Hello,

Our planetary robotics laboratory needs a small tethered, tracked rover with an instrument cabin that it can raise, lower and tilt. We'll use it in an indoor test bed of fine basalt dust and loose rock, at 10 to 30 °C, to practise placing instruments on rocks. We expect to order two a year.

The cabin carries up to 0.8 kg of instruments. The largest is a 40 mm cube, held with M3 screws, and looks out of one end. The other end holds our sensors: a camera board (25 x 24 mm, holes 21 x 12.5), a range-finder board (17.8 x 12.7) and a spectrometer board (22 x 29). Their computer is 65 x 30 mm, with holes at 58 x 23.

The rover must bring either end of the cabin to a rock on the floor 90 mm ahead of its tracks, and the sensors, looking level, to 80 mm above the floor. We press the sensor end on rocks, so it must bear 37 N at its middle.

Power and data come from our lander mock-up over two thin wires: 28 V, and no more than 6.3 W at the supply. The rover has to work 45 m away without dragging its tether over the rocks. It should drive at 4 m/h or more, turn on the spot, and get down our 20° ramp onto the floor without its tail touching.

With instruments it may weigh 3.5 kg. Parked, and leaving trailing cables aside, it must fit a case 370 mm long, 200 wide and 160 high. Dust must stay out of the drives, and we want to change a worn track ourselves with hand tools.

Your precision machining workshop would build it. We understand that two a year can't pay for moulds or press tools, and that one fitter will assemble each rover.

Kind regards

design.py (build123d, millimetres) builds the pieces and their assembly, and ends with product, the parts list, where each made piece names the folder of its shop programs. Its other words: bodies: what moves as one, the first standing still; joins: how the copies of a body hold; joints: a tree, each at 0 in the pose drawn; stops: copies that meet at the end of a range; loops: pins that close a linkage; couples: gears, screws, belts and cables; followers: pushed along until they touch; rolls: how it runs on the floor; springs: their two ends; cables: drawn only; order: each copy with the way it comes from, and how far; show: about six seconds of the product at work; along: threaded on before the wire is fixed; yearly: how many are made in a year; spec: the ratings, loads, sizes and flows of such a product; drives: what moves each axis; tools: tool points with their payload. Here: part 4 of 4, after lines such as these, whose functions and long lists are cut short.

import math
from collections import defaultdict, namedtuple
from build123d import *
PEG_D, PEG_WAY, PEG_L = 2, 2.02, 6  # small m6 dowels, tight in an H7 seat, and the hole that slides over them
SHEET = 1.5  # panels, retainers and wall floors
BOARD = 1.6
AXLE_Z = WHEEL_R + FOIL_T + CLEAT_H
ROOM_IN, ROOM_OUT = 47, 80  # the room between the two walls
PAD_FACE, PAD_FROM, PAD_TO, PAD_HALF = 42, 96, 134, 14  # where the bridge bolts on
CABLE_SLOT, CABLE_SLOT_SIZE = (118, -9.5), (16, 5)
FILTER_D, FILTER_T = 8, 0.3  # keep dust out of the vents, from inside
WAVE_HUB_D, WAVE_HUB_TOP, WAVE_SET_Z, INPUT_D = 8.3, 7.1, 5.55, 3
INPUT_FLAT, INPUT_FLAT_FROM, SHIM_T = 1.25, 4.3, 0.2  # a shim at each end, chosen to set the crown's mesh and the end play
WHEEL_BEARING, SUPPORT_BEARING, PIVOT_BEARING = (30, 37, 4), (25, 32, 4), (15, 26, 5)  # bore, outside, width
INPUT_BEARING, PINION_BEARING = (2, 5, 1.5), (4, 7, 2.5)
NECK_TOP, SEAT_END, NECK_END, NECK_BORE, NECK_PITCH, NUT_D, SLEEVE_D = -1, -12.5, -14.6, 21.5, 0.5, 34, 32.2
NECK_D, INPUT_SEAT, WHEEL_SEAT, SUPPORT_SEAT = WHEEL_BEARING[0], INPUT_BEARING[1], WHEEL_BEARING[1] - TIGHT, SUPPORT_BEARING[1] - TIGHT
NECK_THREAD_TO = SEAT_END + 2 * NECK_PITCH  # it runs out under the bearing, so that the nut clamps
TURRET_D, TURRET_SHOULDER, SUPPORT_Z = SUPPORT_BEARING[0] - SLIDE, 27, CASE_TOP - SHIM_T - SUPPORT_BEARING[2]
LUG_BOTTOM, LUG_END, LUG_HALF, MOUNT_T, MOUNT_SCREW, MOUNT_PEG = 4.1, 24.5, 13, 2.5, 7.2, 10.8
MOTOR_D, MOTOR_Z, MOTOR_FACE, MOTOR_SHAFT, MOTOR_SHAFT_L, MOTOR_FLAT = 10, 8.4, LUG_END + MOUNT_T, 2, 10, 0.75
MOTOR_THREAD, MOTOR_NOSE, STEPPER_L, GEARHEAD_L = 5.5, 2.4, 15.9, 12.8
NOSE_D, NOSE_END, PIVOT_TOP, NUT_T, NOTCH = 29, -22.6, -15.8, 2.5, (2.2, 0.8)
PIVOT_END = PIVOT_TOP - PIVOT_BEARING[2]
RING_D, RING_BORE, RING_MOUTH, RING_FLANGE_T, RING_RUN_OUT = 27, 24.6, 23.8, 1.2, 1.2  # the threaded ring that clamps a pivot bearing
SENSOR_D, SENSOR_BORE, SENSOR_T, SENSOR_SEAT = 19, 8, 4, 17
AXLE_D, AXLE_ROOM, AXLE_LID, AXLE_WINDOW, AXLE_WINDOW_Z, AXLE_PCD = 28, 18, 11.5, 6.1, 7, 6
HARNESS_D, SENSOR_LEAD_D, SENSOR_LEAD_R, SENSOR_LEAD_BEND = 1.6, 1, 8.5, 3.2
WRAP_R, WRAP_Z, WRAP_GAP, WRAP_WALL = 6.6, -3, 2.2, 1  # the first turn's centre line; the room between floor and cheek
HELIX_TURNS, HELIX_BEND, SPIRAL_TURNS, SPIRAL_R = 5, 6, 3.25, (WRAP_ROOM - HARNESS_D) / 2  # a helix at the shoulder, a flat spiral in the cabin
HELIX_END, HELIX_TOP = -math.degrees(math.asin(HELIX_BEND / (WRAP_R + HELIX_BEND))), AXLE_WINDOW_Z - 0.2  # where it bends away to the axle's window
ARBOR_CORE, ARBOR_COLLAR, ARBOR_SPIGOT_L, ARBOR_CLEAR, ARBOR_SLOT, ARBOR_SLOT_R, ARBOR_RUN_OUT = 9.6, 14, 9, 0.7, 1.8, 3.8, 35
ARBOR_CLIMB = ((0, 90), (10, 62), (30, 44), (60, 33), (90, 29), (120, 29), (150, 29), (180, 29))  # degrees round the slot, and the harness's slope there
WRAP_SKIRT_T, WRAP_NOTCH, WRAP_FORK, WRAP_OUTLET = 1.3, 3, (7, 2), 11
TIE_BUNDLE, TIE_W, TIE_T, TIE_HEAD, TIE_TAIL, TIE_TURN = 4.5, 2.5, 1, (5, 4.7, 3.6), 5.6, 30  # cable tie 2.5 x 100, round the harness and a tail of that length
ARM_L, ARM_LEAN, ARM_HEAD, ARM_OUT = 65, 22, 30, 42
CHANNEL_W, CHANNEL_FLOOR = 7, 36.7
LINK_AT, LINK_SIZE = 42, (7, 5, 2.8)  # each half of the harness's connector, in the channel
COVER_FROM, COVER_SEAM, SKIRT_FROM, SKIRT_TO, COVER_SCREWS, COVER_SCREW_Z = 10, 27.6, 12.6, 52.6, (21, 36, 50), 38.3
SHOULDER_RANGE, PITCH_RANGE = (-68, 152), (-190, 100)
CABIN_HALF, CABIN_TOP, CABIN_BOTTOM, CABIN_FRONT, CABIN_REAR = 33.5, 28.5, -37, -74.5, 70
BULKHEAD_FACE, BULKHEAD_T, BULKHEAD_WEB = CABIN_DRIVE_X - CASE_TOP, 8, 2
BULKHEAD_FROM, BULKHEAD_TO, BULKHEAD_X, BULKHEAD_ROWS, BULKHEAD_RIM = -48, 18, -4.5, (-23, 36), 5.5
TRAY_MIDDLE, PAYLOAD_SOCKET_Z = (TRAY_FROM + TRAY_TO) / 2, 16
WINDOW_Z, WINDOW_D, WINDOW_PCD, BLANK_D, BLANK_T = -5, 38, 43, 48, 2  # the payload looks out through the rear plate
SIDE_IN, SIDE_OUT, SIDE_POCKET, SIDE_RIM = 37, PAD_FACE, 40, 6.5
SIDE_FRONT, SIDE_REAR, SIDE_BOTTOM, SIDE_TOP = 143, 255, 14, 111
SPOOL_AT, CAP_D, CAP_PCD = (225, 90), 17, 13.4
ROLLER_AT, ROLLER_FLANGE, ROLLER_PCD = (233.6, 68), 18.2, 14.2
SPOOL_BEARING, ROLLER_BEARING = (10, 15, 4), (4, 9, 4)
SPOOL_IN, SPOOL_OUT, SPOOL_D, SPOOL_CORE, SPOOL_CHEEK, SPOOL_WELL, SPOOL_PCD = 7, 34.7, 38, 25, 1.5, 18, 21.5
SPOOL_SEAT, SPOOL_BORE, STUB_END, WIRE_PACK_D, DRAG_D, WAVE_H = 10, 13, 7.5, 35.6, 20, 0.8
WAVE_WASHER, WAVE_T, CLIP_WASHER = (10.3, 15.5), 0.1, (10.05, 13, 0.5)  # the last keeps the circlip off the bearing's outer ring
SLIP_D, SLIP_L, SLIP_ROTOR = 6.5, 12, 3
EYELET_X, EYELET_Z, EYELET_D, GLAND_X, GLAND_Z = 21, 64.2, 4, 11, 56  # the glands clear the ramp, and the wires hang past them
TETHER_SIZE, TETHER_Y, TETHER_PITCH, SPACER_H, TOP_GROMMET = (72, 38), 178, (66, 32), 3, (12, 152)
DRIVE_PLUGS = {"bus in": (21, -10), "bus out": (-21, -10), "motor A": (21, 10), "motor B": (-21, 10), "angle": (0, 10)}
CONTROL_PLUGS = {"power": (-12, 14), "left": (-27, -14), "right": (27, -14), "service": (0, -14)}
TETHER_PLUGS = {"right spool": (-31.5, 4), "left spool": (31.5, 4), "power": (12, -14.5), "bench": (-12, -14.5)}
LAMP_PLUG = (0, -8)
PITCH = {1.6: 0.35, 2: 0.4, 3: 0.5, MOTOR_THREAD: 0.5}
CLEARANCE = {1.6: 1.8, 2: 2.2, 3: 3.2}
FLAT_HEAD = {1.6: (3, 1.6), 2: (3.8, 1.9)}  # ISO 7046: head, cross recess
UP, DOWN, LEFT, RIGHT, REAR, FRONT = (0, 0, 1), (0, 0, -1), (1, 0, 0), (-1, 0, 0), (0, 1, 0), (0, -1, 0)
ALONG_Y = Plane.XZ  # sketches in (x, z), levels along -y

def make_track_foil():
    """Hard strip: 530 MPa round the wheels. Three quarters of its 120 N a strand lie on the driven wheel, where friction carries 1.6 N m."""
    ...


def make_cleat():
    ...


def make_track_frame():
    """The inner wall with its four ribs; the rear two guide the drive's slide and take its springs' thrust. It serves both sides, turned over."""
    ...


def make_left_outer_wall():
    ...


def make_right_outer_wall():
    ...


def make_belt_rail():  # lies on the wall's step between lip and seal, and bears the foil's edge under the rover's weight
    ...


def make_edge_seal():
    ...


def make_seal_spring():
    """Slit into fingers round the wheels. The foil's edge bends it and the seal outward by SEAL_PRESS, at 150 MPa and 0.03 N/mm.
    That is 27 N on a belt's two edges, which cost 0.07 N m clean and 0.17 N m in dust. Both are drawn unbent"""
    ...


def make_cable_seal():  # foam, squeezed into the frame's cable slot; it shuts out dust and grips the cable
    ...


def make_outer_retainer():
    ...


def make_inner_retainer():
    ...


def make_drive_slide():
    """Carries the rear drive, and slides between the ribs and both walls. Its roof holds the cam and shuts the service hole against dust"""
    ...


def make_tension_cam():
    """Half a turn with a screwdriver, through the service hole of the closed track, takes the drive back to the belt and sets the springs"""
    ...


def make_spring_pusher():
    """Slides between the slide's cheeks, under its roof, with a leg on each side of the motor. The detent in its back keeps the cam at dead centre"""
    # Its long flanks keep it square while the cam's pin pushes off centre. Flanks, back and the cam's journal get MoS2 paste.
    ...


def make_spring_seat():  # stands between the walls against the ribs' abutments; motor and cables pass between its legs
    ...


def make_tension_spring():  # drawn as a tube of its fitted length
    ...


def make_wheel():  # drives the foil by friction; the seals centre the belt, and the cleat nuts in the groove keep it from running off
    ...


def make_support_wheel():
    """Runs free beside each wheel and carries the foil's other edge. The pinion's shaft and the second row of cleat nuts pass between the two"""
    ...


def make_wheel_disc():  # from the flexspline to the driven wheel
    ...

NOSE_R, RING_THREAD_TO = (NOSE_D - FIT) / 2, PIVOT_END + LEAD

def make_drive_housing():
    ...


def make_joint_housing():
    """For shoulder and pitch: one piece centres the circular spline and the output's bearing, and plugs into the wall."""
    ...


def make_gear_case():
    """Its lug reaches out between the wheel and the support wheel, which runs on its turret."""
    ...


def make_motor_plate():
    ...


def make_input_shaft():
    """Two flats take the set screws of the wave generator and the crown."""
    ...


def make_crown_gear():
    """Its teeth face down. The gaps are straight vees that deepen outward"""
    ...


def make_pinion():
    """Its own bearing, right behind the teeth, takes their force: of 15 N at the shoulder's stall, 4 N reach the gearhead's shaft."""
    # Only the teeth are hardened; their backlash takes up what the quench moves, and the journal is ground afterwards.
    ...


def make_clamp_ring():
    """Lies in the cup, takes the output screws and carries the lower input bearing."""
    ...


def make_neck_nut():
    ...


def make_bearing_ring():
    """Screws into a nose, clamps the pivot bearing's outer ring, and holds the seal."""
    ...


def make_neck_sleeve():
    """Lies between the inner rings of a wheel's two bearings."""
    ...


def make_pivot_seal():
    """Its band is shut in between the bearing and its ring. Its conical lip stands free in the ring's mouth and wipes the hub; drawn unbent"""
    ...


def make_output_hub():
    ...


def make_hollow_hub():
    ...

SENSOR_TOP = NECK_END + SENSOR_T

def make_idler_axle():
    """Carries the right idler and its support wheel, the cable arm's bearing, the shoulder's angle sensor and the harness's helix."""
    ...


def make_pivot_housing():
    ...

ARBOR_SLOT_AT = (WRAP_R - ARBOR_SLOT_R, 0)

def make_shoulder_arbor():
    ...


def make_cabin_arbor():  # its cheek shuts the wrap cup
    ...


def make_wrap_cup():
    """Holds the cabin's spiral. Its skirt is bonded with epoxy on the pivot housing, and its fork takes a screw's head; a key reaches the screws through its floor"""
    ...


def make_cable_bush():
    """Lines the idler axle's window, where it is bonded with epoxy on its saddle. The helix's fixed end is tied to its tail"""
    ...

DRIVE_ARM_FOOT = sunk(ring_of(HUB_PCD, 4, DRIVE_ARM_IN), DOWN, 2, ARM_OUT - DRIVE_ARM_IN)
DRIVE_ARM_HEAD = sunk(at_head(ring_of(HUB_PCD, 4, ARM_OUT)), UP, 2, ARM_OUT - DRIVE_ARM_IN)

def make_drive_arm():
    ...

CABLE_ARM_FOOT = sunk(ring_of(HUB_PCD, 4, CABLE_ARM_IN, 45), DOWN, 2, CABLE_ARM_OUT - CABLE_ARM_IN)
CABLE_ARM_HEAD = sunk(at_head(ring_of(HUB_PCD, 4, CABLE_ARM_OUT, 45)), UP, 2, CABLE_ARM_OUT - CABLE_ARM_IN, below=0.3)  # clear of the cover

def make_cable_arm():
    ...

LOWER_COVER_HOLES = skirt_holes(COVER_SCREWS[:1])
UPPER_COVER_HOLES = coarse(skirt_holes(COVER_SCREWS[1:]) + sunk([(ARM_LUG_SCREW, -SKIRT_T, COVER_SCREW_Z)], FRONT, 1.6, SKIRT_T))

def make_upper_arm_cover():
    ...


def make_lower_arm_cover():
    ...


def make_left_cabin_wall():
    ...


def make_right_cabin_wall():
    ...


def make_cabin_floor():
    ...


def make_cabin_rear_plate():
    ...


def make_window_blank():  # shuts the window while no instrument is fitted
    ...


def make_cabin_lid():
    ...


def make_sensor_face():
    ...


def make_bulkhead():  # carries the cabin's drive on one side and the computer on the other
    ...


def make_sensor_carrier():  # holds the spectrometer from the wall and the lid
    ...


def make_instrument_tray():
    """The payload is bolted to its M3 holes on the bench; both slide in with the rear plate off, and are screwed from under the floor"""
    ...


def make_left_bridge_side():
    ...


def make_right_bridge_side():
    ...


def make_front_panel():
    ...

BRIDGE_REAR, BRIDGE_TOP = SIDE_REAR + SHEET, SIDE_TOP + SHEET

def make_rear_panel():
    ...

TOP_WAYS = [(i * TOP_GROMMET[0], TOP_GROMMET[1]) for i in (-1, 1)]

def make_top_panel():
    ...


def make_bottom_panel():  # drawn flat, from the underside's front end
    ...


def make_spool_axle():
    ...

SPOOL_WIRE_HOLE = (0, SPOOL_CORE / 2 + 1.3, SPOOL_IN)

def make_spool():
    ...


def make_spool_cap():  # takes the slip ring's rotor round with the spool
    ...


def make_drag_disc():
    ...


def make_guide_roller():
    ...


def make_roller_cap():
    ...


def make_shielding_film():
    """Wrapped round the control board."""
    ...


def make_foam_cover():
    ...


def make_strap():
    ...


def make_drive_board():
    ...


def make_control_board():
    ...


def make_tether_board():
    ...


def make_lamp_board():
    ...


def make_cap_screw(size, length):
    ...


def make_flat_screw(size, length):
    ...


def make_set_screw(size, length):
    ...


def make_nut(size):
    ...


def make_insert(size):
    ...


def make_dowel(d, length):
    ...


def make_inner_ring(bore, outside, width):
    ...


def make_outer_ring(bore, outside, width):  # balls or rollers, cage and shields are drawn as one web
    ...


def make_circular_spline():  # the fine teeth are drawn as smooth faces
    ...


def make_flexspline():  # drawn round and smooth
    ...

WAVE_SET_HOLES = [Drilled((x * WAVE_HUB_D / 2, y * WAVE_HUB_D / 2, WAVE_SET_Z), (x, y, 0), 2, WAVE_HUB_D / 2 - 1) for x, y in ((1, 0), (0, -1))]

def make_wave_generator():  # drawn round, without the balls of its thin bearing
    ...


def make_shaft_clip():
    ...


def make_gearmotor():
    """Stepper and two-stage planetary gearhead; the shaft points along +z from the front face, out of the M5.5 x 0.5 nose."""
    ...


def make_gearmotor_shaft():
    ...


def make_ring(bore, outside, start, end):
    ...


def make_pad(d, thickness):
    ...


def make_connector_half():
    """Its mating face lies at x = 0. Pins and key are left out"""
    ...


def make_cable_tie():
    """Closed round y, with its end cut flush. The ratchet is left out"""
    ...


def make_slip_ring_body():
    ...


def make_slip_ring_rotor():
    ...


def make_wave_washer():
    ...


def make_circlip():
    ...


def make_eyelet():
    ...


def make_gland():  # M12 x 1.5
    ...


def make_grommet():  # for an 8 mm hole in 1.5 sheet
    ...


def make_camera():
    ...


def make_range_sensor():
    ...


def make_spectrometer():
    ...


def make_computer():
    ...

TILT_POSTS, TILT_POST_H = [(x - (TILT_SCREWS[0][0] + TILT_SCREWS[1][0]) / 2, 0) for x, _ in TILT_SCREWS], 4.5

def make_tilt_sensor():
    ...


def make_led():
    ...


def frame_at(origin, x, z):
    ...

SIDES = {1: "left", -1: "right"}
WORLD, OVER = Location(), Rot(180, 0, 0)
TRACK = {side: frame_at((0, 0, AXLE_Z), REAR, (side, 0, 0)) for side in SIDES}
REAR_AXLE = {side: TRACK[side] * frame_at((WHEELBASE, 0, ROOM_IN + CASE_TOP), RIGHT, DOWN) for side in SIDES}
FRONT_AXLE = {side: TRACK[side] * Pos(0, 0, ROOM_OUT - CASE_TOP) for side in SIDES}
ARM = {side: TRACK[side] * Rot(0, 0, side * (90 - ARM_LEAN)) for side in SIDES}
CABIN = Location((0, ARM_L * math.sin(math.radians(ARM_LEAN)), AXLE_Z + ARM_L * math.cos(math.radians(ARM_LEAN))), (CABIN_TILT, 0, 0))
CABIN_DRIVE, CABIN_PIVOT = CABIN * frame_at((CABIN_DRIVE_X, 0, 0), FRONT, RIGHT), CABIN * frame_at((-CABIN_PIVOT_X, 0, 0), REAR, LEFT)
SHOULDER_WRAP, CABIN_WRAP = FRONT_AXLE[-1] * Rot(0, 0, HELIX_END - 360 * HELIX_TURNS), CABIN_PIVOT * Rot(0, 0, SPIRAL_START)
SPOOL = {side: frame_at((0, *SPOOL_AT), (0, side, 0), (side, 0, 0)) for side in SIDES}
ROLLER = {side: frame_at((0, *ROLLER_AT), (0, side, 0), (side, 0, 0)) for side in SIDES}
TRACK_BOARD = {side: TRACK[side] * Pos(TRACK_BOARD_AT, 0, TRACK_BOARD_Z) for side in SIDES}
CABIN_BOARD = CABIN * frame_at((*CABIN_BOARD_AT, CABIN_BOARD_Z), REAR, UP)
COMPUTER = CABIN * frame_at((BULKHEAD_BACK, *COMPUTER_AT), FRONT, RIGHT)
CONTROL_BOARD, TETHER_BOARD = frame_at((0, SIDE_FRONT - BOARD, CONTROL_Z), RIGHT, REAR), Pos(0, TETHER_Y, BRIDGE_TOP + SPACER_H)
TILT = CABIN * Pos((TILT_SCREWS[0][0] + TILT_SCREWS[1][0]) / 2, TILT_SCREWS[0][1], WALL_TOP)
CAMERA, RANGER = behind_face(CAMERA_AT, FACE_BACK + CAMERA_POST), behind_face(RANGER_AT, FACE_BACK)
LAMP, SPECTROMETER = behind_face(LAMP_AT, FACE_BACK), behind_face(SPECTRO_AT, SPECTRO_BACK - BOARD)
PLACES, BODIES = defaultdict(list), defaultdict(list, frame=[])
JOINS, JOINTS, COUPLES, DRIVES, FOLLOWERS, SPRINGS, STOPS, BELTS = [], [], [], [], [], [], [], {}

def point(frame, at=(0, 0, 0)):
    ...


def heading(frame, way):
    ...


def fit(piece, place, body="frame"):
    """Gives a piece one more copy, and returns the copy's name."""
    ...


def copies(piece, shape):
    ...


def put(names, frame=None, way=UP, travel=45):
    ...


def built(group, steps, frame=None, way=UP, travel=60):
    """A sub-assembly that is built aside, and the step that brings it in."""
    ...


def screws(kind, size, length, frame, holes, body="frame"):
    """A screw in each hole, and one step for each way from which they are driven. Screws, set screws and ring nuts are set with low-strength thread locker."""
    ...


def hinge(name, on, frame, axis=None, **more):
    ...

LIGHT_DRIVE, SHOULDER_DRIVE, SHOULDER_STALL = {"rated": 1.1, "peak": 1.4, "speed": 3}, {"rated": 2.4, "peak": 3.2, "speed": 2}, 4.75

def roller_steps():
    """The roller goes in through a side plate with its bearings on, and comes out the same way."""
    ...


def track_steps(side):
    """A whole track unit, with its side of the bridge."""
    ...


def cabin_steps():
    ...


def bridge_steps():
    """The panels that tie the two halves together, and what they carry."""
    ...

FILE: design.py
def harness_steps():
    """Track and cabin each come with a pigtail out of their hollow hub. The two are plugged together in the arm's open channel, and the upper cover is swung in over them."""
    arm = ARM[-1]
    halves = [fit(piece, arm * frame_at((LINK_AT, 0, CHANNEL_FLOOR), way, UP), "cable arm") for piece, way in (("Connector plug", LEFT), ("Connector socket", RIGHT))]
    JOINS.extend([half, "Cable arm-1", "glue"] for half in halves)
    cover = {"put": [fit("Upper arm cover", arm, "cable arm")], "turn": {"at": point(arm, (COVER_SEAM, 0, ARM_OUT)), "axis": heading(arm, FRONT), "angle": 18},
             "path": [[travel * v for v in heading(arm, way)] for travel, way in ((9, (1, 0, 0.13)), (20, UP))]}
    return [*[put(half, arm, UP, 10) for half in halves], cover, *screws("Flat", 1.6, 4, arm, UPPER_COVER_HOLES, "cable arm")]


ORDER = [
    *built("cabin", cabin_steps()),
    put(fit("Cable arm", ARM[-1], "cable arm"), ARM[-1]), *screws("Flat", 2, 6, ARM[-1], CABLE_ARM_HEAD, "cable arm"),
    put(fit("Lower arm cover", ARM[-1], "cable arm"), ARM[-1]), *screws("Flat", 1.6, 4, ARM[-1], LOWER_COVER_HOLES, "cable arm"),
    *built("right track", track_steps(-1), WORLD, RIGHT, 100), *screws("Flat", 2, 8, ARM[-1], CABLE_ARM_FOOT, "cable arm"), *harness_steps(),
    *built("left track", [*track_steps(1), put(fit("Drive arm", ARM[1], "drive arm"), ARM[1], DOWN), *screws("Flat", 2, 5, ARM[1], DRIVE_ARM_FOOT, "drive arm")], WORLD, LEFT, 100),
    *screws("Flat", 2, 5, ARM[1], DRIVE_ARM_HEAD, "drive arm"),
    *roller_steps(), *bridge_steps()]
hinge("roller", "frame", ROLLER[1])
hinge("cable arm", "frame", ARM[-1] * Pos(0, 0, ARM_OUT))  # the cabin takes it along through the shoulder's range
# The ranges are the controller's. It also keeps the cabin off the bridge; the stop pins save the harness if it fails.
MAIN_JOINTS = [
    {"name": "shoulder", "type": "hinge", "on": "frame", "moves": "drive arm", "at": point(ARM[1], (0, 0, ARM_OUT)), "axis": LEFT, "range": SHOULDER_RANGE},
    {"name": "pitch", "type": "hinge", "on": "drive arm", "moves": "cabin", "at": point(CABIN, (CABIN_HALF, 0, 0)), "axis": LEFT, "range": PITCH_RANGE}]


# ======== Cables
def lead(d, *stations, finish="black rubber"):
    """A cable through stations of (body, frame, point, direction)."""
    return {"d": d, "finish": finish, "through": [[body, point(frame, at), heading(frame, way)] for body, frame, at, way in stations]}


def along(body, frame, *stations):
    return [(body, frame, at, way) for at, way in stations]


def out_of(body, board, at):
    return body, board, (*at, BOARD), UP


def into(body, board, at):
    return body, board, (*at, BOARD), DOWN


def motor_tail(body, frame):
    return body, frame, (MOTOR_FACE + GEARHEAD_L + STEPPER_L, 0, MOTOR_Z), RIGHT


def bend(centre, radii, angles, levels):
    """Stations round z, every 30 degrees or less, from the first radius, angle and level to the second: an arc, a helix or a spiral that opens outward."""
    sweep, growth, rise = math.radians(angles[1] - angles[0]), math.log(radii[1] / radii[0]), levels[1] - levels[0]
    count, stations = math.ceil(abs(angles[1] - angles[0]) / 30), []
    for share in (k / count for k in range(count + 1)):
        r, a = radii[0] * math.exp(growth * share), math.radians(angles[0]) + sweep * share
        x, y = r * math.cos(a), r * math.sin(a)
        stations.append(((centre[0] + x, centre[1] + y, levels[0] + rise * share), (growth * x - sweep * y, growth * y + sweep * x, rise)))
    return stations


def arbor_stations():
    """The harness in an arbor's slot, from the hub's bore up to the run-out."""
    def rise(radius, angle, slope):
        return radius * math.radians(angle) * math.tan(math.radians(slope))

    above = ARBOR_CLIMB[-1]
    z, stations = WRAP_Z - rise(WRAP_R, ARBOR_RUN_OUT, above[1] / 2), []
    for angle, slope in ARBOR_CLIMB[::-1]:
        z, above = z - rise(ARBOR_SLOT_R, above[0] - angle, (above[1] + slope) / 2), (angle, slope)
        at, way = Vector(*ARBOR_SLOT_AT, z) + Vector(-ARBOR_SLOT_R, 0).rotate(Axis.Z, angle), Vector(FRONT).rotate(Axis.X, -slope).rotate(Axis.Z, angle)
        stations.insert(0, (tuple(at), tuple(way)))
    return stations


def wrap_stations(body, frame, turns, radius, z):
    """The harness through an arbor and its free turns, which end at that radius and level."""
    return [*along("cable arm", frame, *arbor_stations()), *along(body, frame, *bend((0, 0), (WRAP_R, radius), (ARBOR_RUN_OUT, 360 * turns), (WRAP_Z, z)))]


def sensor_lead_stations(body, frame, angle, z):
    """An angle sensor's lead: up from the stator, and outward at that level."""
    plane, centre = frame * Rot(0, 0, angle) * ALONG_Y.location, (SENSOR_LEAD_R + SENSOR_LEAD_BEND, z - SENSOR_LEAD_BEND)
    return along(body, plane, ((SENSOR_LEAD_R, SENSOR_TOP, 0), REAR), *bend(centre, (SENSOR_LEAD_BEND, SENSOR_LEAD_BEND), (180, 90), (0, 0)))


def track_cables(side):
    track, board, way = TRACK[side], TRACK_BOARD[side], CABLE_SLOT[1]
    groove = (SIDE_IN + SIDE_POCKET) / 2
    return [
        lead(1.4, out_of("frame", board, DRIVE_PLUGS["motor A"]), *along("frame", track, ((83.5, 6.5, 59), (1, -0.9, -0.05)), ((90.5, 1.5, 55.5), (1, -0.5, -0.6))), motor_tail("frame", REAR_AXLE[side]), finish="red plastic"),
        lead(2.2, out_of("frame", board, DRIVE_PLUGS["bus in"]),
             *along("frame", track, ((86, -8.7, 60.5), (1, 0.15, 0)), ((95, -7.6, 56.5), (1, 0, -0.5)), ((108, -9, 51.5), (1, -0.1, -0.45)), ((CABLE_SLOT[0], way, (PAD_FACE + ROOM_IN) / 2), (1, 0, -1.2)),
                    ((128, way, groove), LEFT), ((SIDE_FRONT + 1, way, groove), LEFT)),
             *along("frame", WORLD, ((side * 34.5, 154, AXLE_Z + side * way + 5), (-0.3 * side, 1, 1)), ((side * 32, 165, 58), UP)), into("frame", CONTROL_BOARD, CONTROL_PLUGS[SIDES[side]]))]


def spool_cables(side):
    """Four slip ring leads that loop up under the foam, and the tether wire."""
    cables, (y, z) = [], SPOOL_AT
    for k, (dy, dz, bulge) in enumerate(((1.2, -1.2, 54.5), (-1.2, -1.2, 53), (1.2, 1.2, 50), (-1.2, 1.2, 48.5))):
        plug = TETHER_PLUGS[f"{SIDES[side]} spool"]
        cables.append(lead(1.3, *along("frame", WORLD, ((side * (STUB_END + SLIP_L), y + dy, z + dz), (side, 0, 0)), ((side * (SIDE_OUT - 1), y + dy, z + dz), (side, 0, 0)),
                                       ((side * bulge, 217 + dy, 116 - k), (0, -0.35, 1)), ((side * (48 - k / 2), 198, 132.5 - k), (-0.55 * side, -1, 0.25)), ((side * 39, 184 + dy, 130.5 - 1.2 * k), (-side, -0.6, -0.8))),
                           into("frame", TETHER_BOARD, (plug[0], plug[1] + 1.3 * (k - 1.5)))))
    x = side * EYELET_X
    cables.append(lead(0.5, *along("frame", WORLD, ((x, y - 13.6, z - 11.9), (0, 0.66, -0.75)), ((x, ROLLER_AT[0], EYELET_Z), REAR), ((x, BRIDGE_REAR + 2, EYELET_Z), REAR), ((x, 300, 25), (0, 0.6, -1)), ((x, 335, 0.3), REAR)), finish="copper"))
    cables.append(lead(0.5, *along(f"{SIDES[side]} spool", SPOOL[side], ((0, SPOOL_WIRE_HOLE[1], SPOOL_IN + SPOOL_CHEEK), DOWN), ((0, SPOOL_WIRE_HOLE[1], SPOOL_IN - 1), DOWN), ((0, 7, 2), FRONT), ((0, 0, SPOOL_IN - SHEET - 0.5), UP)), finish="copper"))
    return cables


def computer_core(k, colour):
    """One of the four cores from the cabin's drive board to the computer: 5 V, ground and the bus pair."""
    (x, y), off = DRIVE_PLUGS["bus out"], k - 1.5
    return lead(0.8, out_of("cabin", CABIN_BOARD, (x + 2 * off, y)), *along("cabin", CABIN, ((17, -53, -17 - off), (-1, -0.1, 0.1)), ((-10, -53, -14 - off), RIGHT), ((-17.5, -46, -12 - off), REAR)),
                into("cabin", COMPUTER, (23, -4 + off)), finish=f"{colour} plastic")


def service_cable(side, z, reach):
    x = side * GLAND_X
    return lead(4.5, *along("frame", WORLD, ((x, SIDE_REAR - 6, GLAND_Z), REAR), ((x, BRIDGE_REAR + 24, GLAND_Z), REAR), ((x - 30, 312, z + 3), (-1, 0.3, 0)), ((-reach, 322, z - 2), (-1, 0.05, -0.1))))

# Rails. 28 V, 0.3 A: over the two tether wires and slip rings, or the lower service cable, to the tether board (fuse, surge diode, a choke in each leg, polarity diode).
#   Data rides on it as a keyed 125 kHz carrier, half duplex at 9600 baud, between the tether board's modem and its twin at the supply.
#   The latching stop button is on the bench supply and cuts this rail, and with it all drives.
# 5 V, 2 A: the tether board's converter, to the control board, and on with the RS-485 pair in the four-wire bus to the three drive boards and the computer.
# 3.3 V, 0.1 A: a regulator on the control board, for its controller and bus transceiver.
# Left drive board: driver A the left track's stepper, driver B the shoulder's (5 V, 0.25 A a phase, limited by sense resistors).
# Right drive board: driver A the right track's stepper; its angle input the shoulder's sensor; its second bus plug feeds the cabin through the cable arm.
# Cabin drive board: driver B the pitch stepper, driver A the three LEDs; its angle input the pitch sensor; its second bus plug the computer.
# Computer: camera, range sensor, spectrometer, tilt sensor, and the payload's socket (5 V and a serial pair). The drives have no brakes.
# Both tracks running take 2.3 W, the computer 1.5 W and the boards 0.4 W; with the converter and 26.5 ohm of tether and chokes that is 6.3 W.
# The harness to the cabin is two pigtails. Each is laid while its track or cabin is open, its half of the connector passing through the hub's bore.
# Behind each hub the pigtail lies in a wrap, heat-set at the middle of the joint's range, potted in the arbor and tied at the housing: the joint bends it, and does not twist it.
# The pigtails are high-flex cable: AWG 28 for 5 V and ground, AWG 32 for the bus pair, strands of 0.05, polyurethane sheath.
# Their ends at the boards and the other leads are threaded before their plug housings go on. All are tacked with silicone in the arm's channel and beside each plug.
# A sheath holds four cores to a stepper and on the bus, three to an angle sensor, two to the lamp board and up to six to a sensor module; it is drawn as one cable
CHANNEL_Z = CHANNEL_FLOOR + LINK_SIZE[2] / 2
CABLES = [
    *track_cables(1), *track_cables(-1), *spool_cables(1), *spool_cables(-1), service_cable(-1, 34, 115), service_cable(1, 60, 130),
    lead(1.4, out_of("frame", TRACK_BOARD[1], DRIVE_PLUGS["motor B"]), *along("frame", TRACK[1], ((44, 9, 61), (1, -0.1, 0.2)), ((60, 6, 63), (1, -0.3, 0.4)), ((65, 2.5, 68.5), (0, -0.4, 1)), ((59.5, 0.2, 73.4), RIGHT)),
         motor_tail("frame", FRONT_AXLE[1]), finish="red plastic"),
    lead(SENSOR_LEAD_D, *sensor_lead_stations("frame", FRONT_AXLE[-1] * Pos(-0.1, 1.1), 0, AXLE_WINDOW_Z + 1),
         *along("frame", FRONT_AXLE[-1], ((14.4, 1.3, AXLE_WINDOW_Z + 0.4), (1, 0.1, -0.5)), ((17.2, 1.3, AXLE_WINDOW_Z - 0.3), LEFT), ((24, 1.3, AXLE_WINDOW_Z - 0.3), LEFT), ((49, 8, 1), (1, 0.2, -0.5))),
         into("frame", TRACK_BOARD[-1], DRIVE_PLUGS["angle"]), finish="blue plastic"),
    lead(HARNESS_D, *along("cable arm", ARM[-1], ((LINK_AT - LINK_SIZE[0], 0, CHANNEL_Z), RIGHT), ((4.7, -0.6, CHANNEL_Z), RIGHT), ((0.8, -0.6, CHANNEL_Z + 1.6), (-1, 0, 1)), ((-0.8, -0.6, CHANNEL_Z + 5.5), UP)),
         *wrap_stations("frame", SHOULDER_WRAP, HELIX_TURNS, WRAP_R, HELIX_TOP),
         *along("frame", FRONT_AXLE[-1] * Rot(0, 0, HELIX_END), *bend((WRAP_R + HELIX_BEND, 0), (HELIX_BEND, HELIX_BEND), (180, 90 - HELIX_END), (HELIX_TOP, AXLE_WINDOW_Z))[1:]),
         *along("frame", FRONT_AXLE[-1], ((22, 0, AXLE_WINDOW_Z), LEFT), ((33, -5, 3), (0.7, -0.5, -1))), into("frame", TRACK_BOARD[-1], DRIVE_PLUGS["bus out"])),
    lead(HARNESS_D, *along("cable arm", ARM[-1], ((LINK_AT + LINK_SIZE[0], 0, CHANNEL_Z), LEFT), ((ARM_L - 5.9, -0.9, CHANNEL_Z + 0.8), LEFT), ((ARM_L - 2, -0.9, CHANNEL_Z - 0.8), (1, 0, -1)),
                           ((ARM_L - 0.4, -0.9, CHANNEL_Z - 4.7), DOWN)),
         *wrap_stations("cabin", CABIN_WRAP, SPIRAL_TURNS, SPIRAL_R, WRAP_Z)[:-1],
         *along("cabin", CABIN_PIVOT, ((0, SPIRAL_R, WRAP_Z), RIGHT), ((-WRAP_OUTLET - TIE_TAIL, SPIRAL_R, WRAP_Z), RIGHT)),
         *along("cabin", CABIN, ((-13.3, -30, 15.8), (1, -1, -0.2)), ((-6, -33, 14.8), LEFT), ((3, -33, 14.8), LEFT), ((20, -30, 2), (0.4, 0.1, -1)), ((24.5, -19, -17), (0.1, 1, -0.6))),
         into("cabin", CABIN_BOARD, DRIVE_PLUGS["bus in"])),
    lead(SENSOR_LEAD_D, *sensor_lead_stations("cabin", CABIN_PIVOT, 180, SENSOR_TOP + 4),
         *along("cabin", CABIN, ((-19.1, -18, 0), FRONT), ((-17.5, -31, 8), (0.5, -0.5, 1)), ((-6, -33, 12.8), LEFT), ((3, -33, 12.8), LEFT), ((15, -33, 2), DOWN), ((10, -31, -16), (-0.6, 0.2, -1))),
         into("cabin", CABIN_BOARD, DRIVE_PLUGS["angle"]), finish="blue plastic"),
    lead(1.4, out_of("cabin", CABIN_BOARD, DRIVE_PLUGS["motor B"]), *along("cabin", CABIN, ((5.5, -55, -18), (0, -1, 1)), ((7, -61.5, -6), UP)), motor_tail("cabin", CABIN_DRIVE), finish="red plastic"),
    lead(1.2, out_of("cabin", CABIN_BOARD, DRIVE_PLUGS["motor A"]), *along("cabin", CABIN, ((9, -12, -21.5), (0.7, -1, 0)), ((15, -45, -21), FRONT)), ("cabin", LAMP, (*LAMP_PLUG, 0), UP), finish="red plastic"),
    *[computer_core(k, colour) for k, colour in enumerate(("red", "black", "white", "green"))],
    lead(0.4, ("cabin", CAMERA, (0, -6.5, -2.5), DOWN), *along("cabin", CABIN, ((9, -62, 6), (-1, 0.4, 0.5)), ((-3, -55, 0), (-0.8, 0.3, -1))), ("cabin", COMPUTER, (32.5, 0, BOARD + 0.6), RIGHT), finish="white plastic"),
    lead(1.2, ("cabin", RANGER, (0, 3, 0), DOWN), *along("cabin", CABIN, ((-17, -55, 12), (0, 1, -0.2)), ((-17, -40, 7), (0, 1, -0.5))), into("cabin", COMPUTER, (18, 11)), finish="grey plastic"),
    lead(1.2, ("cabin", SPECTROMETER, (9, -2, BOARD), UP), *along("cabin", CABIN, ((-6, -66.5, 0), UP), ((-9, -60, 7), REAR), ((-16, -46, 2), (-0.2, 1, -0.5))), into("cabin", COMPUTER, (22, 5)), finish="grey plastic"),
    lead(1.2, ("cabin", TILT, (-3, 0, -TILT_POST_H - BOARD), DOWN), *along("cabin", CABIN, ((4, 50, 16.5), (-1, -0.7, 0)), ((-9, 26, 19), FRONT), ((-9, -14, 17), (-0.1, -1, -0.2)), ((-14, -26, 9), (0, -0.4, -1))),
         into("cabin", COMPUTER, (12, 11)), finish="grey plastic"),
    lead(1.6, *along("cabin", CABIN, ((BULKHEAD_FACE - BULKHEAD_WEB - LINK_SIZE[2] / 2, BULKHEAD_TO - LINK_SIZE[0], PAYLOAD_SOCKET_Z), FRONT), ((-7, -11, 14.5), (-0.6, -1, -0.1)), ((-15.5, -21, 9), (-0.1, -0.4, -1))),
         into("cabin", COMPUTER, (7, 10)), finish="grey plastic"),
    lead(2, out_of("frame", TETHER_BOARD, TETHER_PLUGS["power"]), *along("frame", WORLD, ((TOP_GROMMET[0], 158.5, 123.6), FRONT), ((*TOP_GROMMET, 116), DOWN), ((*TOP_GROMMET, 111), DOWN)), into("frame", CONTROL_BOARD, CONTROL_PLUGS["power"])),
    lead(2, out_of("frame", TETHER_BOARD, TETHER_PLUGS["bench"]), *along("frame", WORLD, ((-TOP_GROMMET[0], 158.5, 123.6), FRONT), ((*TOP_WAYS[0], 116), DOWN), ((*TOP_WAYS[0], 106), DOWN), ((-GLAND_X, 180, 58), (0, 1, -0.6)), ((-GLAND_X, SIDE_REAR - 6, GLAND_Z), REAR))),
    lead(2, out_of("frame", CONTROL_BOARD, CONTROL_PLUGS["service"]), *along("frame", WORLD, ((6, 190, 62), (0.15, 1, -0.3)), ((GLAND_X, SIDE_REAR - 6, GLAND_Z), REAR))),
]

if __name__ == "__main__":
    assembly = Compound(children=[
        *copies("Track foil", make_track_foil()),  # Track foil
        *copies("Cleat", make_cleat()),  # Cleat
        *copies("Track frame", make_track_frame()),  # Track frame
        *copies("Left outer wall", make_left_outer_wall()),  # Left outer wall
        *copies("Right outer wall", make_right_outer_wall()),  # Right outer wall
        *copies("Belt rail", make_belt_rail()),  # Belt rail
        *copies("Edge seal", make_edge_seal()),  # Edge seal
        *copies("Seal spring", make_seal_spring()),  # Seal spring
        *copies("Cable seal", make_cable_seal()),  # Cable seal
        *copies("Outer retainer", make_outer_retainer()),  # Outer retainer
        *copies("Inner retainer", make_inner_retainer()),  # Inner retainer
        *copies("Tension cam", make_tension_cam()),  # Tension cam
        *copies("Drive slide", make_drive_slide()),  # Drive slide
        *copies("Spring pusher", make_spring_pusher()),  # Spring pusher
        *copies("Spring seat", make_spring_seat()),  # Spring seat
        *copies("Tension spring", make_tension_spring()),  # Tension spring
        *copies("Wheel", make_wheel()),  # Wheel
        *copies("Support wheel", make_support_wheel()),  # Support wheel
        *copies("Wheel disc", make_wheel_disc()),  # Wheel disc
        *copies("Drive housing", make_drive_housing()),  # Drive housing
        *copies("Joint housing", make_joint_housing()),  # Joint housing
        *copies("Gear case", make_gear_case()),  # Gear case
        *copies("Motor plate", make_motor_plate()),  # Motor plate
        *copies("Input shaft", make_input_shaft()),  # Input shaft
        *copies("Crown gear", make_crown_gear()),  # Crown gear
        *copies("Pinion", make_pinion()),  # Pinion
        *copies("Clamp ring", make_clamp_ring()),  # Clamp ring
        *copies("Neck nut", make_neck_nut()),  # Neck nut
        *copies("Bearing ring", make_bearing_ring()),  # Bearing ring
        *copies("Neck sleeve", make_neck_sleeve()),  # Neck sleeve
        *copies("Pivot seal", make_pivot_seal()),  # Pivot seal
        *copies("Output hub", make_output_hub()),  # Output hub
        *copies("Hollow hub", make_hollow_hub()),  # Hollow hub
        *copies("Idler axle", make_idler_axle()),  # Idler axle
        *copies("Pivot housing", make_pivot_housing()),  # Pivot housing
        *copies("Shoulder arbor", make_shoulder_arbor()),  # Shoulder arbor
        *copies("Cabin arbor", make_cabin_arbor()),  # Cabin arbor
        *copies("Wrap cup", make_wrap_cup()),  # Wrap cup
        *copies("Cable bush", make_cable_bush()),  # Cable bush
        *copies("Drive arm", make_drive_arm()),  # Drive arm
        *copies("Cable arm", make_cable_arm()),  # Cable arm
        *copies("Upper arm cover", make_upper_arm_cover()),  # Upper arm cover
        *copies("Lower arm cover", make_lower_arm_cover()),  # Lower arm cover
        *copies("Left cabin wall", make_left_cabin_wall()),  # Left cabin wall
        *copies("Right cabin wall", make_right_cabin_wall()),  # Right cabin wall
        *copies("Cabin floor", make_cabin_floor()),  # Cabin floor
        *copies("Cabin rear plate", make_cabin_rear_plate()),  # Cabin rear plate
        *copies("Window blank", make_window_blank()),  # Window blank
        *copies("Cabin lid", make_cabin_lid()),  # Cabin lid
        *copies("Sensor face", make_sensor_face()),  # Sensor face
        *copies("Bulkhead", make_bulkhead()),  # Bulkhead
        *copies("Sensor carrier", make_sensor_carrier()),  # Sensor carrier
        *copies("Instrument tray", make_instrument_tray()),  # Instrument tray
        *copies("Left bridge side", make_left_bridge_side()),  # Left bridge side
        *copies("Right bridge side", make_right_bridge_side()),  # Right bridge side
        *copies("Front panel", make_front_panel()),  # Front panel
        *copies("Rear panel", make_rear_panel()),  # Rear panel
        *copies("Top panel", make_top_panel()),  # Top panel
        *copies("Bottom panel", make_bottom_panel()),  # Bottom panel
        *copies("Spool axle", make_spool_axle()),  # Spool axle
        *copies("Spool", make_spool()),  # Spool
        *copies("Spool cap", make_spool_cap()),  # Spool cap
        *copies("Drag disc", make_drag_disc()),  # Drag disc
        *copies("Guide roller", make_guide_roller()),  # Guide roller
        *copies("Roller cap", make_roller_cap()),  # Roller cap
        *copies("Shielding film", make_shielding_film()),  # Shielding film
        *copies("Foam cover", make_foam_cover()),  # Foam cover
        *copies("Strap", make_strap()),  # Strap
        *copies("Drive board", make_drive_board()),  # Drive board
        *copies("Control board", make_control_board()),  # Control board
        *copies("Tether board", make_tether_board()),  # Tether board
        *copies("Lamp board", make_lamp_board()),  # Lamp board
        *copies("Circular spline", make_circular_spline()),  # Circular spline
        *copies("Flexspline", make_flexspline()),  # Flexspline
        *copies("Wave generator", make_wave_generator()),  # Wave generator
        *copies("Shaft clip", make_shaft_clip()),  # Shaft clip
        *copies("Gearmotor 16", make_gearmotor()),  # Gearmotor 16
        *copies("Gearmotor 16 shaft", make_gearmotor_shaft()),  # Gearmotor 16 shaft
        *copies("Gearmotor 36", make_gearmotor()),  # Gearmotor 36
        *copies("Gearmotor 36 shaft", make_gearmotor_shaft()),  # Gearmotor 36 shaft
        *copies("Angle sensor stator", make_ring(13, SENSOR_D - 0.05, NECK_END, SENSOR_TOP)),  # Angle sensor stator
        *copies("Angle sensor rotor", make_ring(SENSOR_BORE + 0.02, 12.6, NECK_END, SENSOR_TOP)),  # Angle sensor rotor
        *copies("Slip ring body", make_slip_ring_body()),  # Slip ring body
        *copies("Slip ring rotor", make_slip_ring_rotor()),  # Slip ring rotor
        *copies("Tether wire", make_ring(SPOOL_CORE, WIRE_PACK_D, SPOOL_IN + SPOOL_CHEEK, SPOOL_OUT - SPOOL_CHEEK)),  # Tether wire
        *copies("Wave washer", make_wave_washer()),  # Wave washer
        *copies("Circlip", make_circlip()),  # Circlip
        *copies("Clip washer", make_ring(*CLIP_WASHER[:2], 0, CLIP_WASHER[2])),  # Clip washer
        *copies("Eyelet", make_eyelet()),  # Eyelet
        *copies("Cable gland", make_gland()),  # Cable gland
        *copies("Grommet", make_grommet()),  # Grommet
        *copies("Shim", make_ring(INPUT_BEARING[0] + 0.05, INPUT_D, 0, SHIM_T)),  # Shim
        *copies("Support shim", make_ring(SUPPORT_BEARING[0] + 0.05, TURRET_SHOULDER + 1, 0, SHIM_T)),  # Support shim
        *copies("Dust filter 8", make_pad(FILTER_D, FILTER_T)),  # Dust filter 8
        *copies("Cable tie", make_cable_tie()),  # Cable tie
        *copies("Connector plug", make_connector_half()),  # Connector plug
        *copies("Connector socket", make_connector_half()),  # Connector socket
        *copies("Spacer", make_ring(CLEARANCE[2], 4.5, 0, SPACER_H)),  # Spacer
        *copies("Camera", make_camera()),  # Camera
        *copies("Range sensor", make_range_sensor()),  # Range sensor
        *copies("Spectrometer", make_spectrometer()),  # Spectrometer
        *copies("Computer", make_computer()),  # Computer
        *copies("Tilt sensor", make_tilt_sensor()),  # Tilt sensor
        *copies("LED", make_led()),  # LED
        *copies("Wheel bearing inner ring", make_inner_ring(*WHEEL_BEARING)),  # Wheel bearing inner ring
        *copies("Wheel bearing outer ring", make_outer_ring(*WHEEL_BEARING)),  # Wheel bearing outer ring
        *copies("Support bearing inner ring", make_inner_ring(*SUPPORT_BEARING)),  # Support bearing inner ring
        *copies("Support bearing outer ring", make_outer_ring(*SUPPORT_BEARING)),  # Support bearing outer ring
        *copies("Pivot bearing inner ring", make_inner_ring(*PIVOT_BEARING)),  # Pivot bearing inner ring
        *copies("Pivot bearing outer ring", make_outer_ring(*PIVOT_BEARING)),  # Pivot bearing outer ring
        *copies("Input bearing inner ring", make_inner_ring(*INPUT_BEARING)),  # Input bearing inner ring
        *copies("Input bearing outer ring", make_outer_ring(*INPUT_BEARING)),  # Input bearing outer ring
        *copies("Pinion bearing inner ring", make_inner_ring(*PINION_BEARING)),  # Pinion bearing inner ring
        *copies("Pinion bearing outer ring", make_outer_ring(*PINION_BEARING)),  # Pinion bearing outer ring
        *copies("Spool bearing inner ring", make_inner_ring(*SPOOL_BEARING)),  # Spool bearing inner ring
        *copies("Spool bearing outer ring", make_outer_ring(*SPOOL_BEARING)),  # Spool bearing outer ring
        *copies("Roller bearing inner ring", make_inner_ring(*ROLLER_BEARING)),  # Roller bearing inner ring
        *copies("Roller bearing outer ring", make_outer_ring(*ROLLER_BEARING)),  # Roller bearing outer ring
        *copies("Cap screw M1.6x4", make_cap_screw(1.6, 4)),  # Cap screw M1.6x4
        *copies("Cap screw M2x12", make_cap_screw(2, 12)),  # Cap screw M2x12
        *copies("Cap screw M2x5", make_cap_screw(2, 5)),  # Cap screw M2x5
        *copies("Cap screw M2x6", make_cap_screw(2, 6)),  # Cap screw M2x6
        *copies("Cap screw M2x8", make_cap_screw(2, 8)),  # Cap screw M2x8
        *copies("Cap screw M3x6", make_cap_screw(3, 6)),  # Cap screw M3x6
        *copies("Dowel 2x6", make_dowel(PEG_D, PEG_L)),  # Dowel 2x6
        *copies("Dowel 3x12", make_dowel(3, 12)),  # Dowel 3x12
        *copies("Dowel 3x8", make_dowel(3, 8)),  # Dowel 3x8
        *copies("Flat screw M1.6x4", make_flat_screw(1.6, 4)),  # Flat screw M1.6x4
        *copies("Flat screw M1.6x5", make_flat_screw(1.6, 5)),  # Flat screw M1.6x5
        *copies("Flat screw M1.6x6", make_flat_screw(1.6, 6)),  # Flat screw M1.6x6
        *copies("Flat screw M2x10", make_flat_screw(2, 10)),  # Flat screw M2x10
        *copies("Flat screw M2x5", make_flat_screw(2, 5)),  # Flat screw M2x5
        *copies("Flat screw M2x6", make_flat_screw(2, 6)),  # Flat screw M2x6
        *copies("Flat screw M2x8", make_flat_screw(2, 8)),  # Flat screw M2x8
        *copies("Insert M1.6", make_insert(1.6)),  # Insert M1.6
        *copies("Insert M2", make_insert(2)),  # Insert M2
        *copies("Nut M1.6", make_nut(1.6)),  # Nut M1.6
        *copies("Nut M12", make_nut(12)),  # Nut M12
        *copies("Nut M2", make_nut(2)),  # Nut M2
        *copies("Set screw M1.6x2", make_set_screw(1.6, 2)),  # Set screw M1.6x2
        *copies("Set screw M2x3", make_set_screw(2, 3)),  # Set screw M2x3
    ])


def made(folder, material, finish, **more):
    return {"folder": folder, "material": material, "finish": finish, **more}


def bought(name, material, finish, grams, **more):
    return {"bought": name, "material": material, "finish": finish, "grams": grams, **more}


def thread(male, d, start, end, pitch=None):
    return {"male": male, "d": d, "pitch": pitch or PITCH[d], "from": list(start), "to": list(end)}


def flat_screw(size, length):
    under_head = -0.1 - (FLAT_HEAD[size][0] - size) / 2
    return bought(f"countersunk screw ISO 7046 M{size} x {length}, A2", "stainless steel", "stainless steel", round(0.006 * size**2 * (length + 1), 2), threads=[thread(True, size, (0, 0, under_head), (0, 0, -length))])


NECK_THREAD = [thread(True, NECK_D, (0, 0, NECK_END), (0, 0, NECK_THREAD_TO), NECK_PITCH)]
NOSE_THREAD = [thread(False, RING_D, (0, 0, NOSE_END), (0, 0, RING_THREAD_TO), NECK_PITCH)]
MOTOR_THREADS, MOTOR_SEAT_THREAD = [thread(True, MOTOR_THREAD, (0, 0, 0), (0, 0, MOTOR_NOSE))], [thread(False, MOTOR_THREAD, (LUG_END, 0, MOTOR_Z), (MOTOR_FACE, 0, MOTOR_Z))]
HIGH_ALLOY, ALLOY, STAINLESS = "aluminium 7075-T6", "aluminium 6061-T6", "stainless steel 303"
BRIGHT, SATIN = "polished aluminium", "aluminium"
STRAIN_WAVE = "strain wave reducer, cup component set 8, 100 to 1, 2.4 N m"
GEARMOTOR = "stepper motor 10 mm, two phases of 8 ohm, 0.25 A, chopped from 5 V, with planetary gearbox {} to 1 on ball bearings, 7 N side load, nose M5.5 x 0.5"
ANGLE_SENSOR = "hollow-shaft absolute magnetic angle encoder 19 x 4, bore 8, 5 V"
CONNECTOR = "keyed latching micro connector, 4 ways, 1 A, 5 x 2.8, {}"
SLIP_RING = "capsule slip ring 6.5 x 12, 4 ways, 1 A"

product = {
    "name": "Tracked microrover",
    "yearly": 2,
    "pieces": {
        "Track foil": made("track_foil", "stainless spring steel 301", "polished stainless steel", flexible=True),
        "Cleat": made("cleat", HIGH_ALLOY, SATIN),
        "Track frame": made("track_frame", HIGH_ALLOY, BRIGHT),
        "Left outer wall": made("left_outer_wall", HIGH_ALLOY, BRIGHT),
        "Right outer wall": made("right_outer_wall", HIGH_ALLOY, BRIGHT),
        "Belt rail": made("belt_rail", "PTFE", "white plastic"),
        "Edge seal": made("edge_seal", "PTFE", "white plastic", flexible=True),
        "Seal spring": made("seal_spring", "phosphor bronze", "#8a4a26 bronze", flexible=True),
        "Cable seal": made("cable_seal", "foam", "black foam"),
        "Outer retainer": made("outer_retainer", ALLOY, BRIGHT),
        "Inner retainer": made("inner_retainer", ALLOY, BRIGHT),
        "Tension cam": made("tension_cam", STAINLESS, "stainless steel"),
        "Drive slide": made("drive_slide", HIGH_ALLOY, BRIGHT, threads=MOTOR_SEAT_THREAD),
        "Spring pusher": made("spring_pusher", HIGH_ALLOY, BRIGHT),
        "Spring seat": made("spring_seat", HIGH_ALLOY, BRIGHT),
        "Tension spring": made("tension_spring", "spring steel", "bright steel"),
        "Wheel": made("wheel", HIGH_ALLOY, "grey anodised aluminium"),
        "Support wheel": made("support_wheel", HIGH_ALLOY, "grey anodised aluminium"),
        "Wheel disc": made("wheel_disc", HIGH_ALLOY, BRIGHT),
        "Drive housing": made("drive_housing", HIGH_ALLOY, BRIGHT, threads=NECK_THREAD),
        "Joint housing": made("joint_housing", HIGH_ALLOY, BRIGHT, threads=NECK_THREAD + NOSE_THREAD),
        "Gear case": made("gear_case", HIGH_ALLOY, BRIGHT),
        "Motor plate": made("motor_plate", HIGH_ALLOY, BRIGHT, threads=MOTOR_SEAT_THREAD),
        "Input shaft": made("input_shaft", STAINLESS, "stainless steel"),
        "Crown gear": made("crown_gear", "case-hardening steel 16MnCr5", "dark grey steel"),
        "Pinion": made("pinion", "case-hardening steel 16MnCr5", "dark grey steel"),
        "Clamp ring": made("clamp_ring", STAINLESS, "stainless steel"),
        "Neck nut": made("neck_nut", HIGH_ALLOY, BRIGHT, threads=[thread(False, NECK_D, (0, 0, SEAT_END), (0, 0, SEAT_END - NUT_T), NECK_PITCH)]),
        "Bearing ring": made("bearing_ring", STAINLESS, "stainless steel", threads=[thread(True, RING_D, (0, 0, NOSE_END), (0, 0, PIVOT_END), NECK_PITCH)]),
        "Neck sleeve": made("neck_sleeve", ALLOY, BRIGHT),
        "Pivot seal": made("pivot_seal", "PTFE", "white plastic", flexible=True),
        "Output hub": made("output_hub", STAINLESS, "stainless steel"),
        "Hollow hub": made("hollow_hub", STAINLESS, "stainless steel"),
        "Idler axle": made("idler_axle", HIGH_ALLOY, BRIGHT, threads=NECK_THREAD + NOSE_THREAD),
        "Pivot housing": made("pivot_housing", HIGH_ALLOY, BRIGHT, threads=NOSE_THREAD),
        "Shoulder arbor": made("shoulder_arbor", "PA12", "#8b8a84 plastic"),
        "Cabin arbor": made("cabin_arbor", "PA12", "#8b8a84 plastic"),
        "Wrap cup": made("wrap_cup", "PA12", "#8b8a84 plastic"),
        "Cable bush": made("cable_bush", "PA12", "#8b8a84 plastic"),
        "Drive arm": made("drive_arm", HIGH_ALLOY, SATIN),
        "Cable arm": made("cable_arm", HIGH_ALLOY, BRIGHT),
        "Upper arm cover": made("upper_arm_cover", "PA12", "#8b8a84 plastic"),
        "Lower arm cover": made("lower_arm_cover", "PA12", "#8b8a84 plastic"),
        "Left cabin wall": made("left_cabin_wall", HIGH_ALLOY, BRIGHT),
        "Right cabin wall": made("right_cabin_wall", HIGH_ALLOY, BRIGHT),
        "Cabin floor": made("cabin_floor", HIGH_ALLOY, BRIGHT),
        "Cabin rear plate": made("cabin_rear_plate", HIGH_ALLOY, BRIGHT),
        "Window blank": made("window_blank", ALLOY, BRIGHT),
        "Cabin lid": made("cabin_lid", ALLOY, BRIGHT),
        "Sensor face": made("sensor_face", "resin", "#cfd0b4 plastic"),
        "Bulkhead": made("bulkhead", HIGH_ALLOY, BRIGHT),
        "Sensor carrier": made("sensor_carrier", "PA12", "#8b8a84 plastic"),
        "Instrument tray": made("instrument_tray", ALLOY, SATIN),
        "Left bridge side": made("left_bridge_side", HIGH_ALLOY, SATIN),
        "Right bridge side": made("right_bridge_side", HIGH_ALLOY, SATIN),
        "Front panel": made("front_panel", ALLOY, SATIN),
        "Rear panel": made("rear_panel", ALLOY, SATIN),
        "Top panel": made("top_panel", ALLOY, SATIN),
        "Bottom panel": made("bottom_panel", ALLOY, SATIN),
        "Spool axle": made("spool_axle", HIGH_ALLOY, BRIGHT),
        "Spool": made("spool", "acetal (POM)", "black plastic"),

        "Spool cap": made("spool_cap", ALLOY, SATIN),
        "Drag disc": made("drag_disc", "PTFE", "white plastic"),
        "Guide roller": made("guide_roller", HIGH_ALLOY, BRIGHT),
        "Roller cap": made("roller_cap", HIGH_ALLOY, BRIGHT),
        "Shielding film": made("shielding_film", "PET", "#9a6a2c plastic", flexible=True),
        "Foam cover": made("foam_cover", "foam", "black foam"),
        "Strap": made("strap", "PET", "white plastic", flexible=True),
        "Drive board": made("drive_board", "FR4", "green plastic"),
        "Control board": made("control_board", "FR4", "green plastic"),
        "Tether board": made("tether_board", "FR4", "black plastic"),
        "Lamp board": made("lamp_board", "FR4", "white plastic"),
        "Circular spline": bought(STRAIN_WAVE, "cast iron", "grey steel", 13),
        "Flexspline": bought(STRAIN_WAVE, "alloy steel", "bright steel", 5.1, flexible=True),
        "Wave generator": bought(STRAIN_WAVE, "bearing steel", "bright steel", 7.8, threads=[thread(False, 2, (x * INPUT_D / 2, y * INPUT_D / 2, WAVE_SET_Z), at) for at, (x, y, _), *_ in WAVE_SET_HOLES]),
        "Shaft clip": {"bought": "DIN6799 2.3"},
        "Gearmotor 16": bought(GEARMOTOR.format(16), "steel", "bright steel", 12, threads=MOTOR_THREADS),
        "Gearmotor 16 shaft": bought(GEARMOTOR.format(16), "steel", "bright steel", 0.3),
        "Gearmotor 36": bought(GEARMOTOR.format(36), "steel", "bright steel", 12, threads=MOTOR_THREADS),
        "Gearmotor 36 shaft": bought(GEARMOTOR.format(36), "steel", "bright steel", 0.3),
        "Angle sensor stator": bought(ANGLE_SENSOR, "plastic", "black plastic", 1.2),
        "Angle sensor rotor": bought(ANGLE_SENSOR, "ferrite", "dark grey steel", 1.4),
        "Slip ring body": bought(SLIP_RING, "plastic", "black plastic", 1.2),
        "Slip ring rotor": bought(SLIP_RING, "plastic", "black plastic", 0.3),
        "Tether wire": bought("tether wire AWG 28, polyimide, 0.5 mm, 50 m wound", "copper", "copper", 45),  # drawn as a solid pack
        "Wave washer": bought("wave spring washer 15.5 x 10.3 x 0.1, 1.4 high, 8 N at 0.8", "spring steel", "bright steel", 0.08, flexible=True),  # drawn as it is pressed
        "Circlip": bought("shaft circlip DIN 471 10 x 1, groove 9.6 x 1.1", "spring steel", "blackened spring steel", 0.43),
        "Clip washer": bought("shim washer 10 x 13 x 0.5", "stainless steel", "stainless steel", 0.21),
        "Eyelet": bought("ceramic wire eyelet 2 x 4", "ceramic", "white ceramic", 0.2),
        "Cable gland": {"bought": "GLAND M12", "finish": "black plastic"},
        "Grommet": bought("rubber grommet for an 8 mm hole, 8 x 5, 1.5 mm panel", "rubber", "black rubber", 0.3),
        "Shim": bought("shim washer 2 x 3 x 0.2", "stainless steel", "stainless steel", 0.006),
        "Support shim": bought("shim washer 25 x 28 x 0.2", "stainless steel", "stainless steel", 0.2),
        "Dust filter 8": bought("self-adhesive polyester dust filter 8", "PET", "black plastic", 0.015),
        "Cable tie": bought("cable tie 2.5 x 100, nylon, 80 N", "PA66", "black plastic", 0.14, flexible=True),  # its mass as cut
        "Connector plug": bought(CONNECTOR.format("cable plug"), "plastic", "black plastic", 0.15),
        "Connector socket": bought(CONNECTOR.format("cable socket"), "plastic", "black plastic", 0.15),
        "Spacer": bought("nylon spacer M2 x 3", "PA6", "black plastic", 0.04),
        "Camera": bought("camera module 8 MP, 25 x 24, 3.3 V", "FR4", "black plastic", 3),
        "Range sensor": bought("time-of-flight range sensor module VL53L1X, 3.3 V", "FR4", "#4a5226 plastic", 0.6),
        "Spectrometer": bought("micro-spectrometer C12880MA on its SPI carrier board, 5 V", "steel", "#a88d82 nickel", 8),
        "Computer": bought("single-board computer 65 x 30 with RS-485 port, 5 V 1.5 W", "FR4", "green plastic", 11),
        "Tilt sensor": bought("tilt sensor module with two M2 posts, 3.3 V", "FR4", "blue plastic", 2, threads=[thread(False, 2, (x, y, 0), (x, y, -TILT_POST_H)) for x, y in TILT_POSTS]),
        "LED": bought("white LED 3535, 20 mA", "ceramic", "#e2b24e plastic", 0.05),
        "Wheel bearing inner ring": bought("ball bearing 6706, 30 x 37 x 4, stainless", "stainless steel", "ground steel", 3.1),
        "Wheel bearing outer ring": bought("ball bearing 6706, 30 x 37 x 4, stainless", "stainless steel", "ground steel", 5.4),
        "Support bearing inner ring": bought("ball bearing 6705, 25 x 32 x 4, stainless", "stainless steel", "ground steel", 2.6),
        "Support bearing outer ring": bought("ball bearing 6705, 25 x 32 x 4, stainless", "stainless steel", "ground steel", 4.6),
        "Pivot bearing inner ring": bought("crossed roller bearing 15 x 26 x 5, preloaded", "bearing steel", "ground steel", 3.6),
        "Pivot bearing outer ring": bought("crossed roller bearing 15 x 26 x 5, preloaded", "bearing steel", "ground steel", 8.2),
        "Input bearing inner ring": bought("ball bearing 682, 2 x 5 x 1.5, stainless", "stainless steel", "ground steel", 0.04),
        "Input bearing outer ring": bought("ball bearing 682, 2 x 5 x 1.5, stainless", "stainless steel", "ground steel", 0.11),
        "Pinion bearing inner ring": bought("ball bearing MR74, 4 x 7 x 2.5, stainless", "stainless steel", "ground steel", 0.11),
        "Pinion bearing outer ring": bought("ball bearing MR74, 4 x 7 x 2.5, stainless", "stainless steel", "ground steel", 0.22),
        "Spool bearing inner ring": bought("ball bearing 6700, 10 x 15 x 4, stainless", "stainless steel", "ground steel", 0.7),
        "Spool bearing outer ring": bought("ball bearing 6700, 10 x 15 x 4, stainless", "stainless steel", "ground steel", 1.3),
        "Roller bearing inner ring": bought("ball bearing 684, 4 x 9 x 4, stainless", "stainless steel", "ground steel", 0.3),
        "Roller bearing outer ring": bought("ball bearing 684, 4 x 9 x 4, stainless", "stainless steel", "ground steel", 0.8),
        "Cap screw M1.6x4": {"bought": "ISO4762 M1.6x4", "finish": "stainless steel"},
        "Cap screw M2x12": {"bought": "ISO4762 M2x12", "finish": "blackened steel"},  # class 12.9, as the strain wave set asks
        "Cap screw M2x5": {"bought": "ISO4762 M2x5", "finish": "stainless steel"},
        "Cap screw M2x6": {"bought": "ISO4762 M2x6", "finish": "stainless steel"},
        "Cap screw M2x8": {"bought": "ISO4762 M2x8", "finish": "stainless steel"},
        "Cap screw M3x6": {"bought": "ISO4762 M3x6", "finish": "stainless steel"},
        "Dowel 2x6": {"bought": "ISO2338 2x6"},
        "Dowel 3x12": {"bought": "ISO2338 3x12"},
        "Dowel 3x8": {"bought": "ISO2338 3x8"},
        "Flat screw M1.6x4": flat_screw(1.6, 4),
        "Flat screw M1.6x5": flat_screw(1.6, 5),
        "Flat screw M1.6x6": flat_screw(1.6, 6),
        "Flat screw M2x10": flat_screw(2, 10),
        "Flat screw M2x5": flat_screw(2, 5),
        "Flat screw M2x6": flat_screw(2, 6),
        "Flat screw M2x8": flat_screw(2, 8),
        "Insert M1.6": {"bought": "INSERT M1.6x3"},  # glued in: resin does not melt
        "Insert M2": {"bought": "INSERT M2x3"},  # glued in
        "Nut M1.6": {"bought": "ISO4032 M1.6", "finish": "stainless steel"},
        "Nut M12": {"bought": "ISO4035 M12x1.5", "finish": "stainless steel"},
        "Nut M2": {"bought": "ISO4032 M2", "finish": "stainless steel"},
        "Set screw M1.6x2": {"bought": "ISO4026 M1.6x2", "finish": "stainless steel"},
        "Set screw M2x3": {"bought": "ISO4026 M2x3", "finish": "stainless steel"},
    },
    "bodies": BODIES,
    "joins": JOINS,
    "joints": MAIN_JOINTS + JOINTS,
    "loops": [{"between": ["cable arm", "cabin"], "at": point(CABIN, (-CABIN_HALF, 0, 0)), "axis": LEFT}],
    "couples": COUPLES,
    "followers": FOLLOWERS,
    "springs": SPRINGS,
    "stops": STOPS,
    "drives": DRIVES,
    "tools": [{"on": "Instrument tray-1", "at": point(CABIN, (0, TRAY_MIDDLE, WINDOW_Z)), "payload_kg": 0.8}],
    "rolls": {"along": FRONT, "wheels": [[f"{name} wheel", BELTS[f"{name} wheel"]] for name in SIDES.values()]},  # the wheels roll on their belts, and the cleats stand on the floor
    "cables": CABLES,
    "order": ORDER,
    "show": [
        {"move": {"shoulder": -58, "pitch": 57}, "seconds": 1.2},
        {"move": {"roll": 100, "left spool": 320, "right spool": 320, "roller": 1500}, "seconds": 1.5},
        {"move": {"shoulder": 0, "pitch": 0}, "seconds": 1},
        {"move": {"shoulder": 35, "pitch": 35}, "seconds": 1.2},
        {"light": True, "seconds": 0.5},
        {"move": {"shoulder": 0, "pitch": -180}, "seconds": 1.5},
    ],
    "spec": {"grams": 2300, "volts": 28, "watts": 6.3, "loads": [
        {"joint": "shoulder", "newton_metres": SHOULDER_STALL}, {"joint": "pitch", "newton_metres": LIGHT_DRIVE["peak"]},
        {"on": "Sensor face-1", "newtons": 37, "way": REAR, "at": point(CABIN, (0, CABIN_FRONT, 0))}]},  # the rated shoulder presses the face on a rock
}
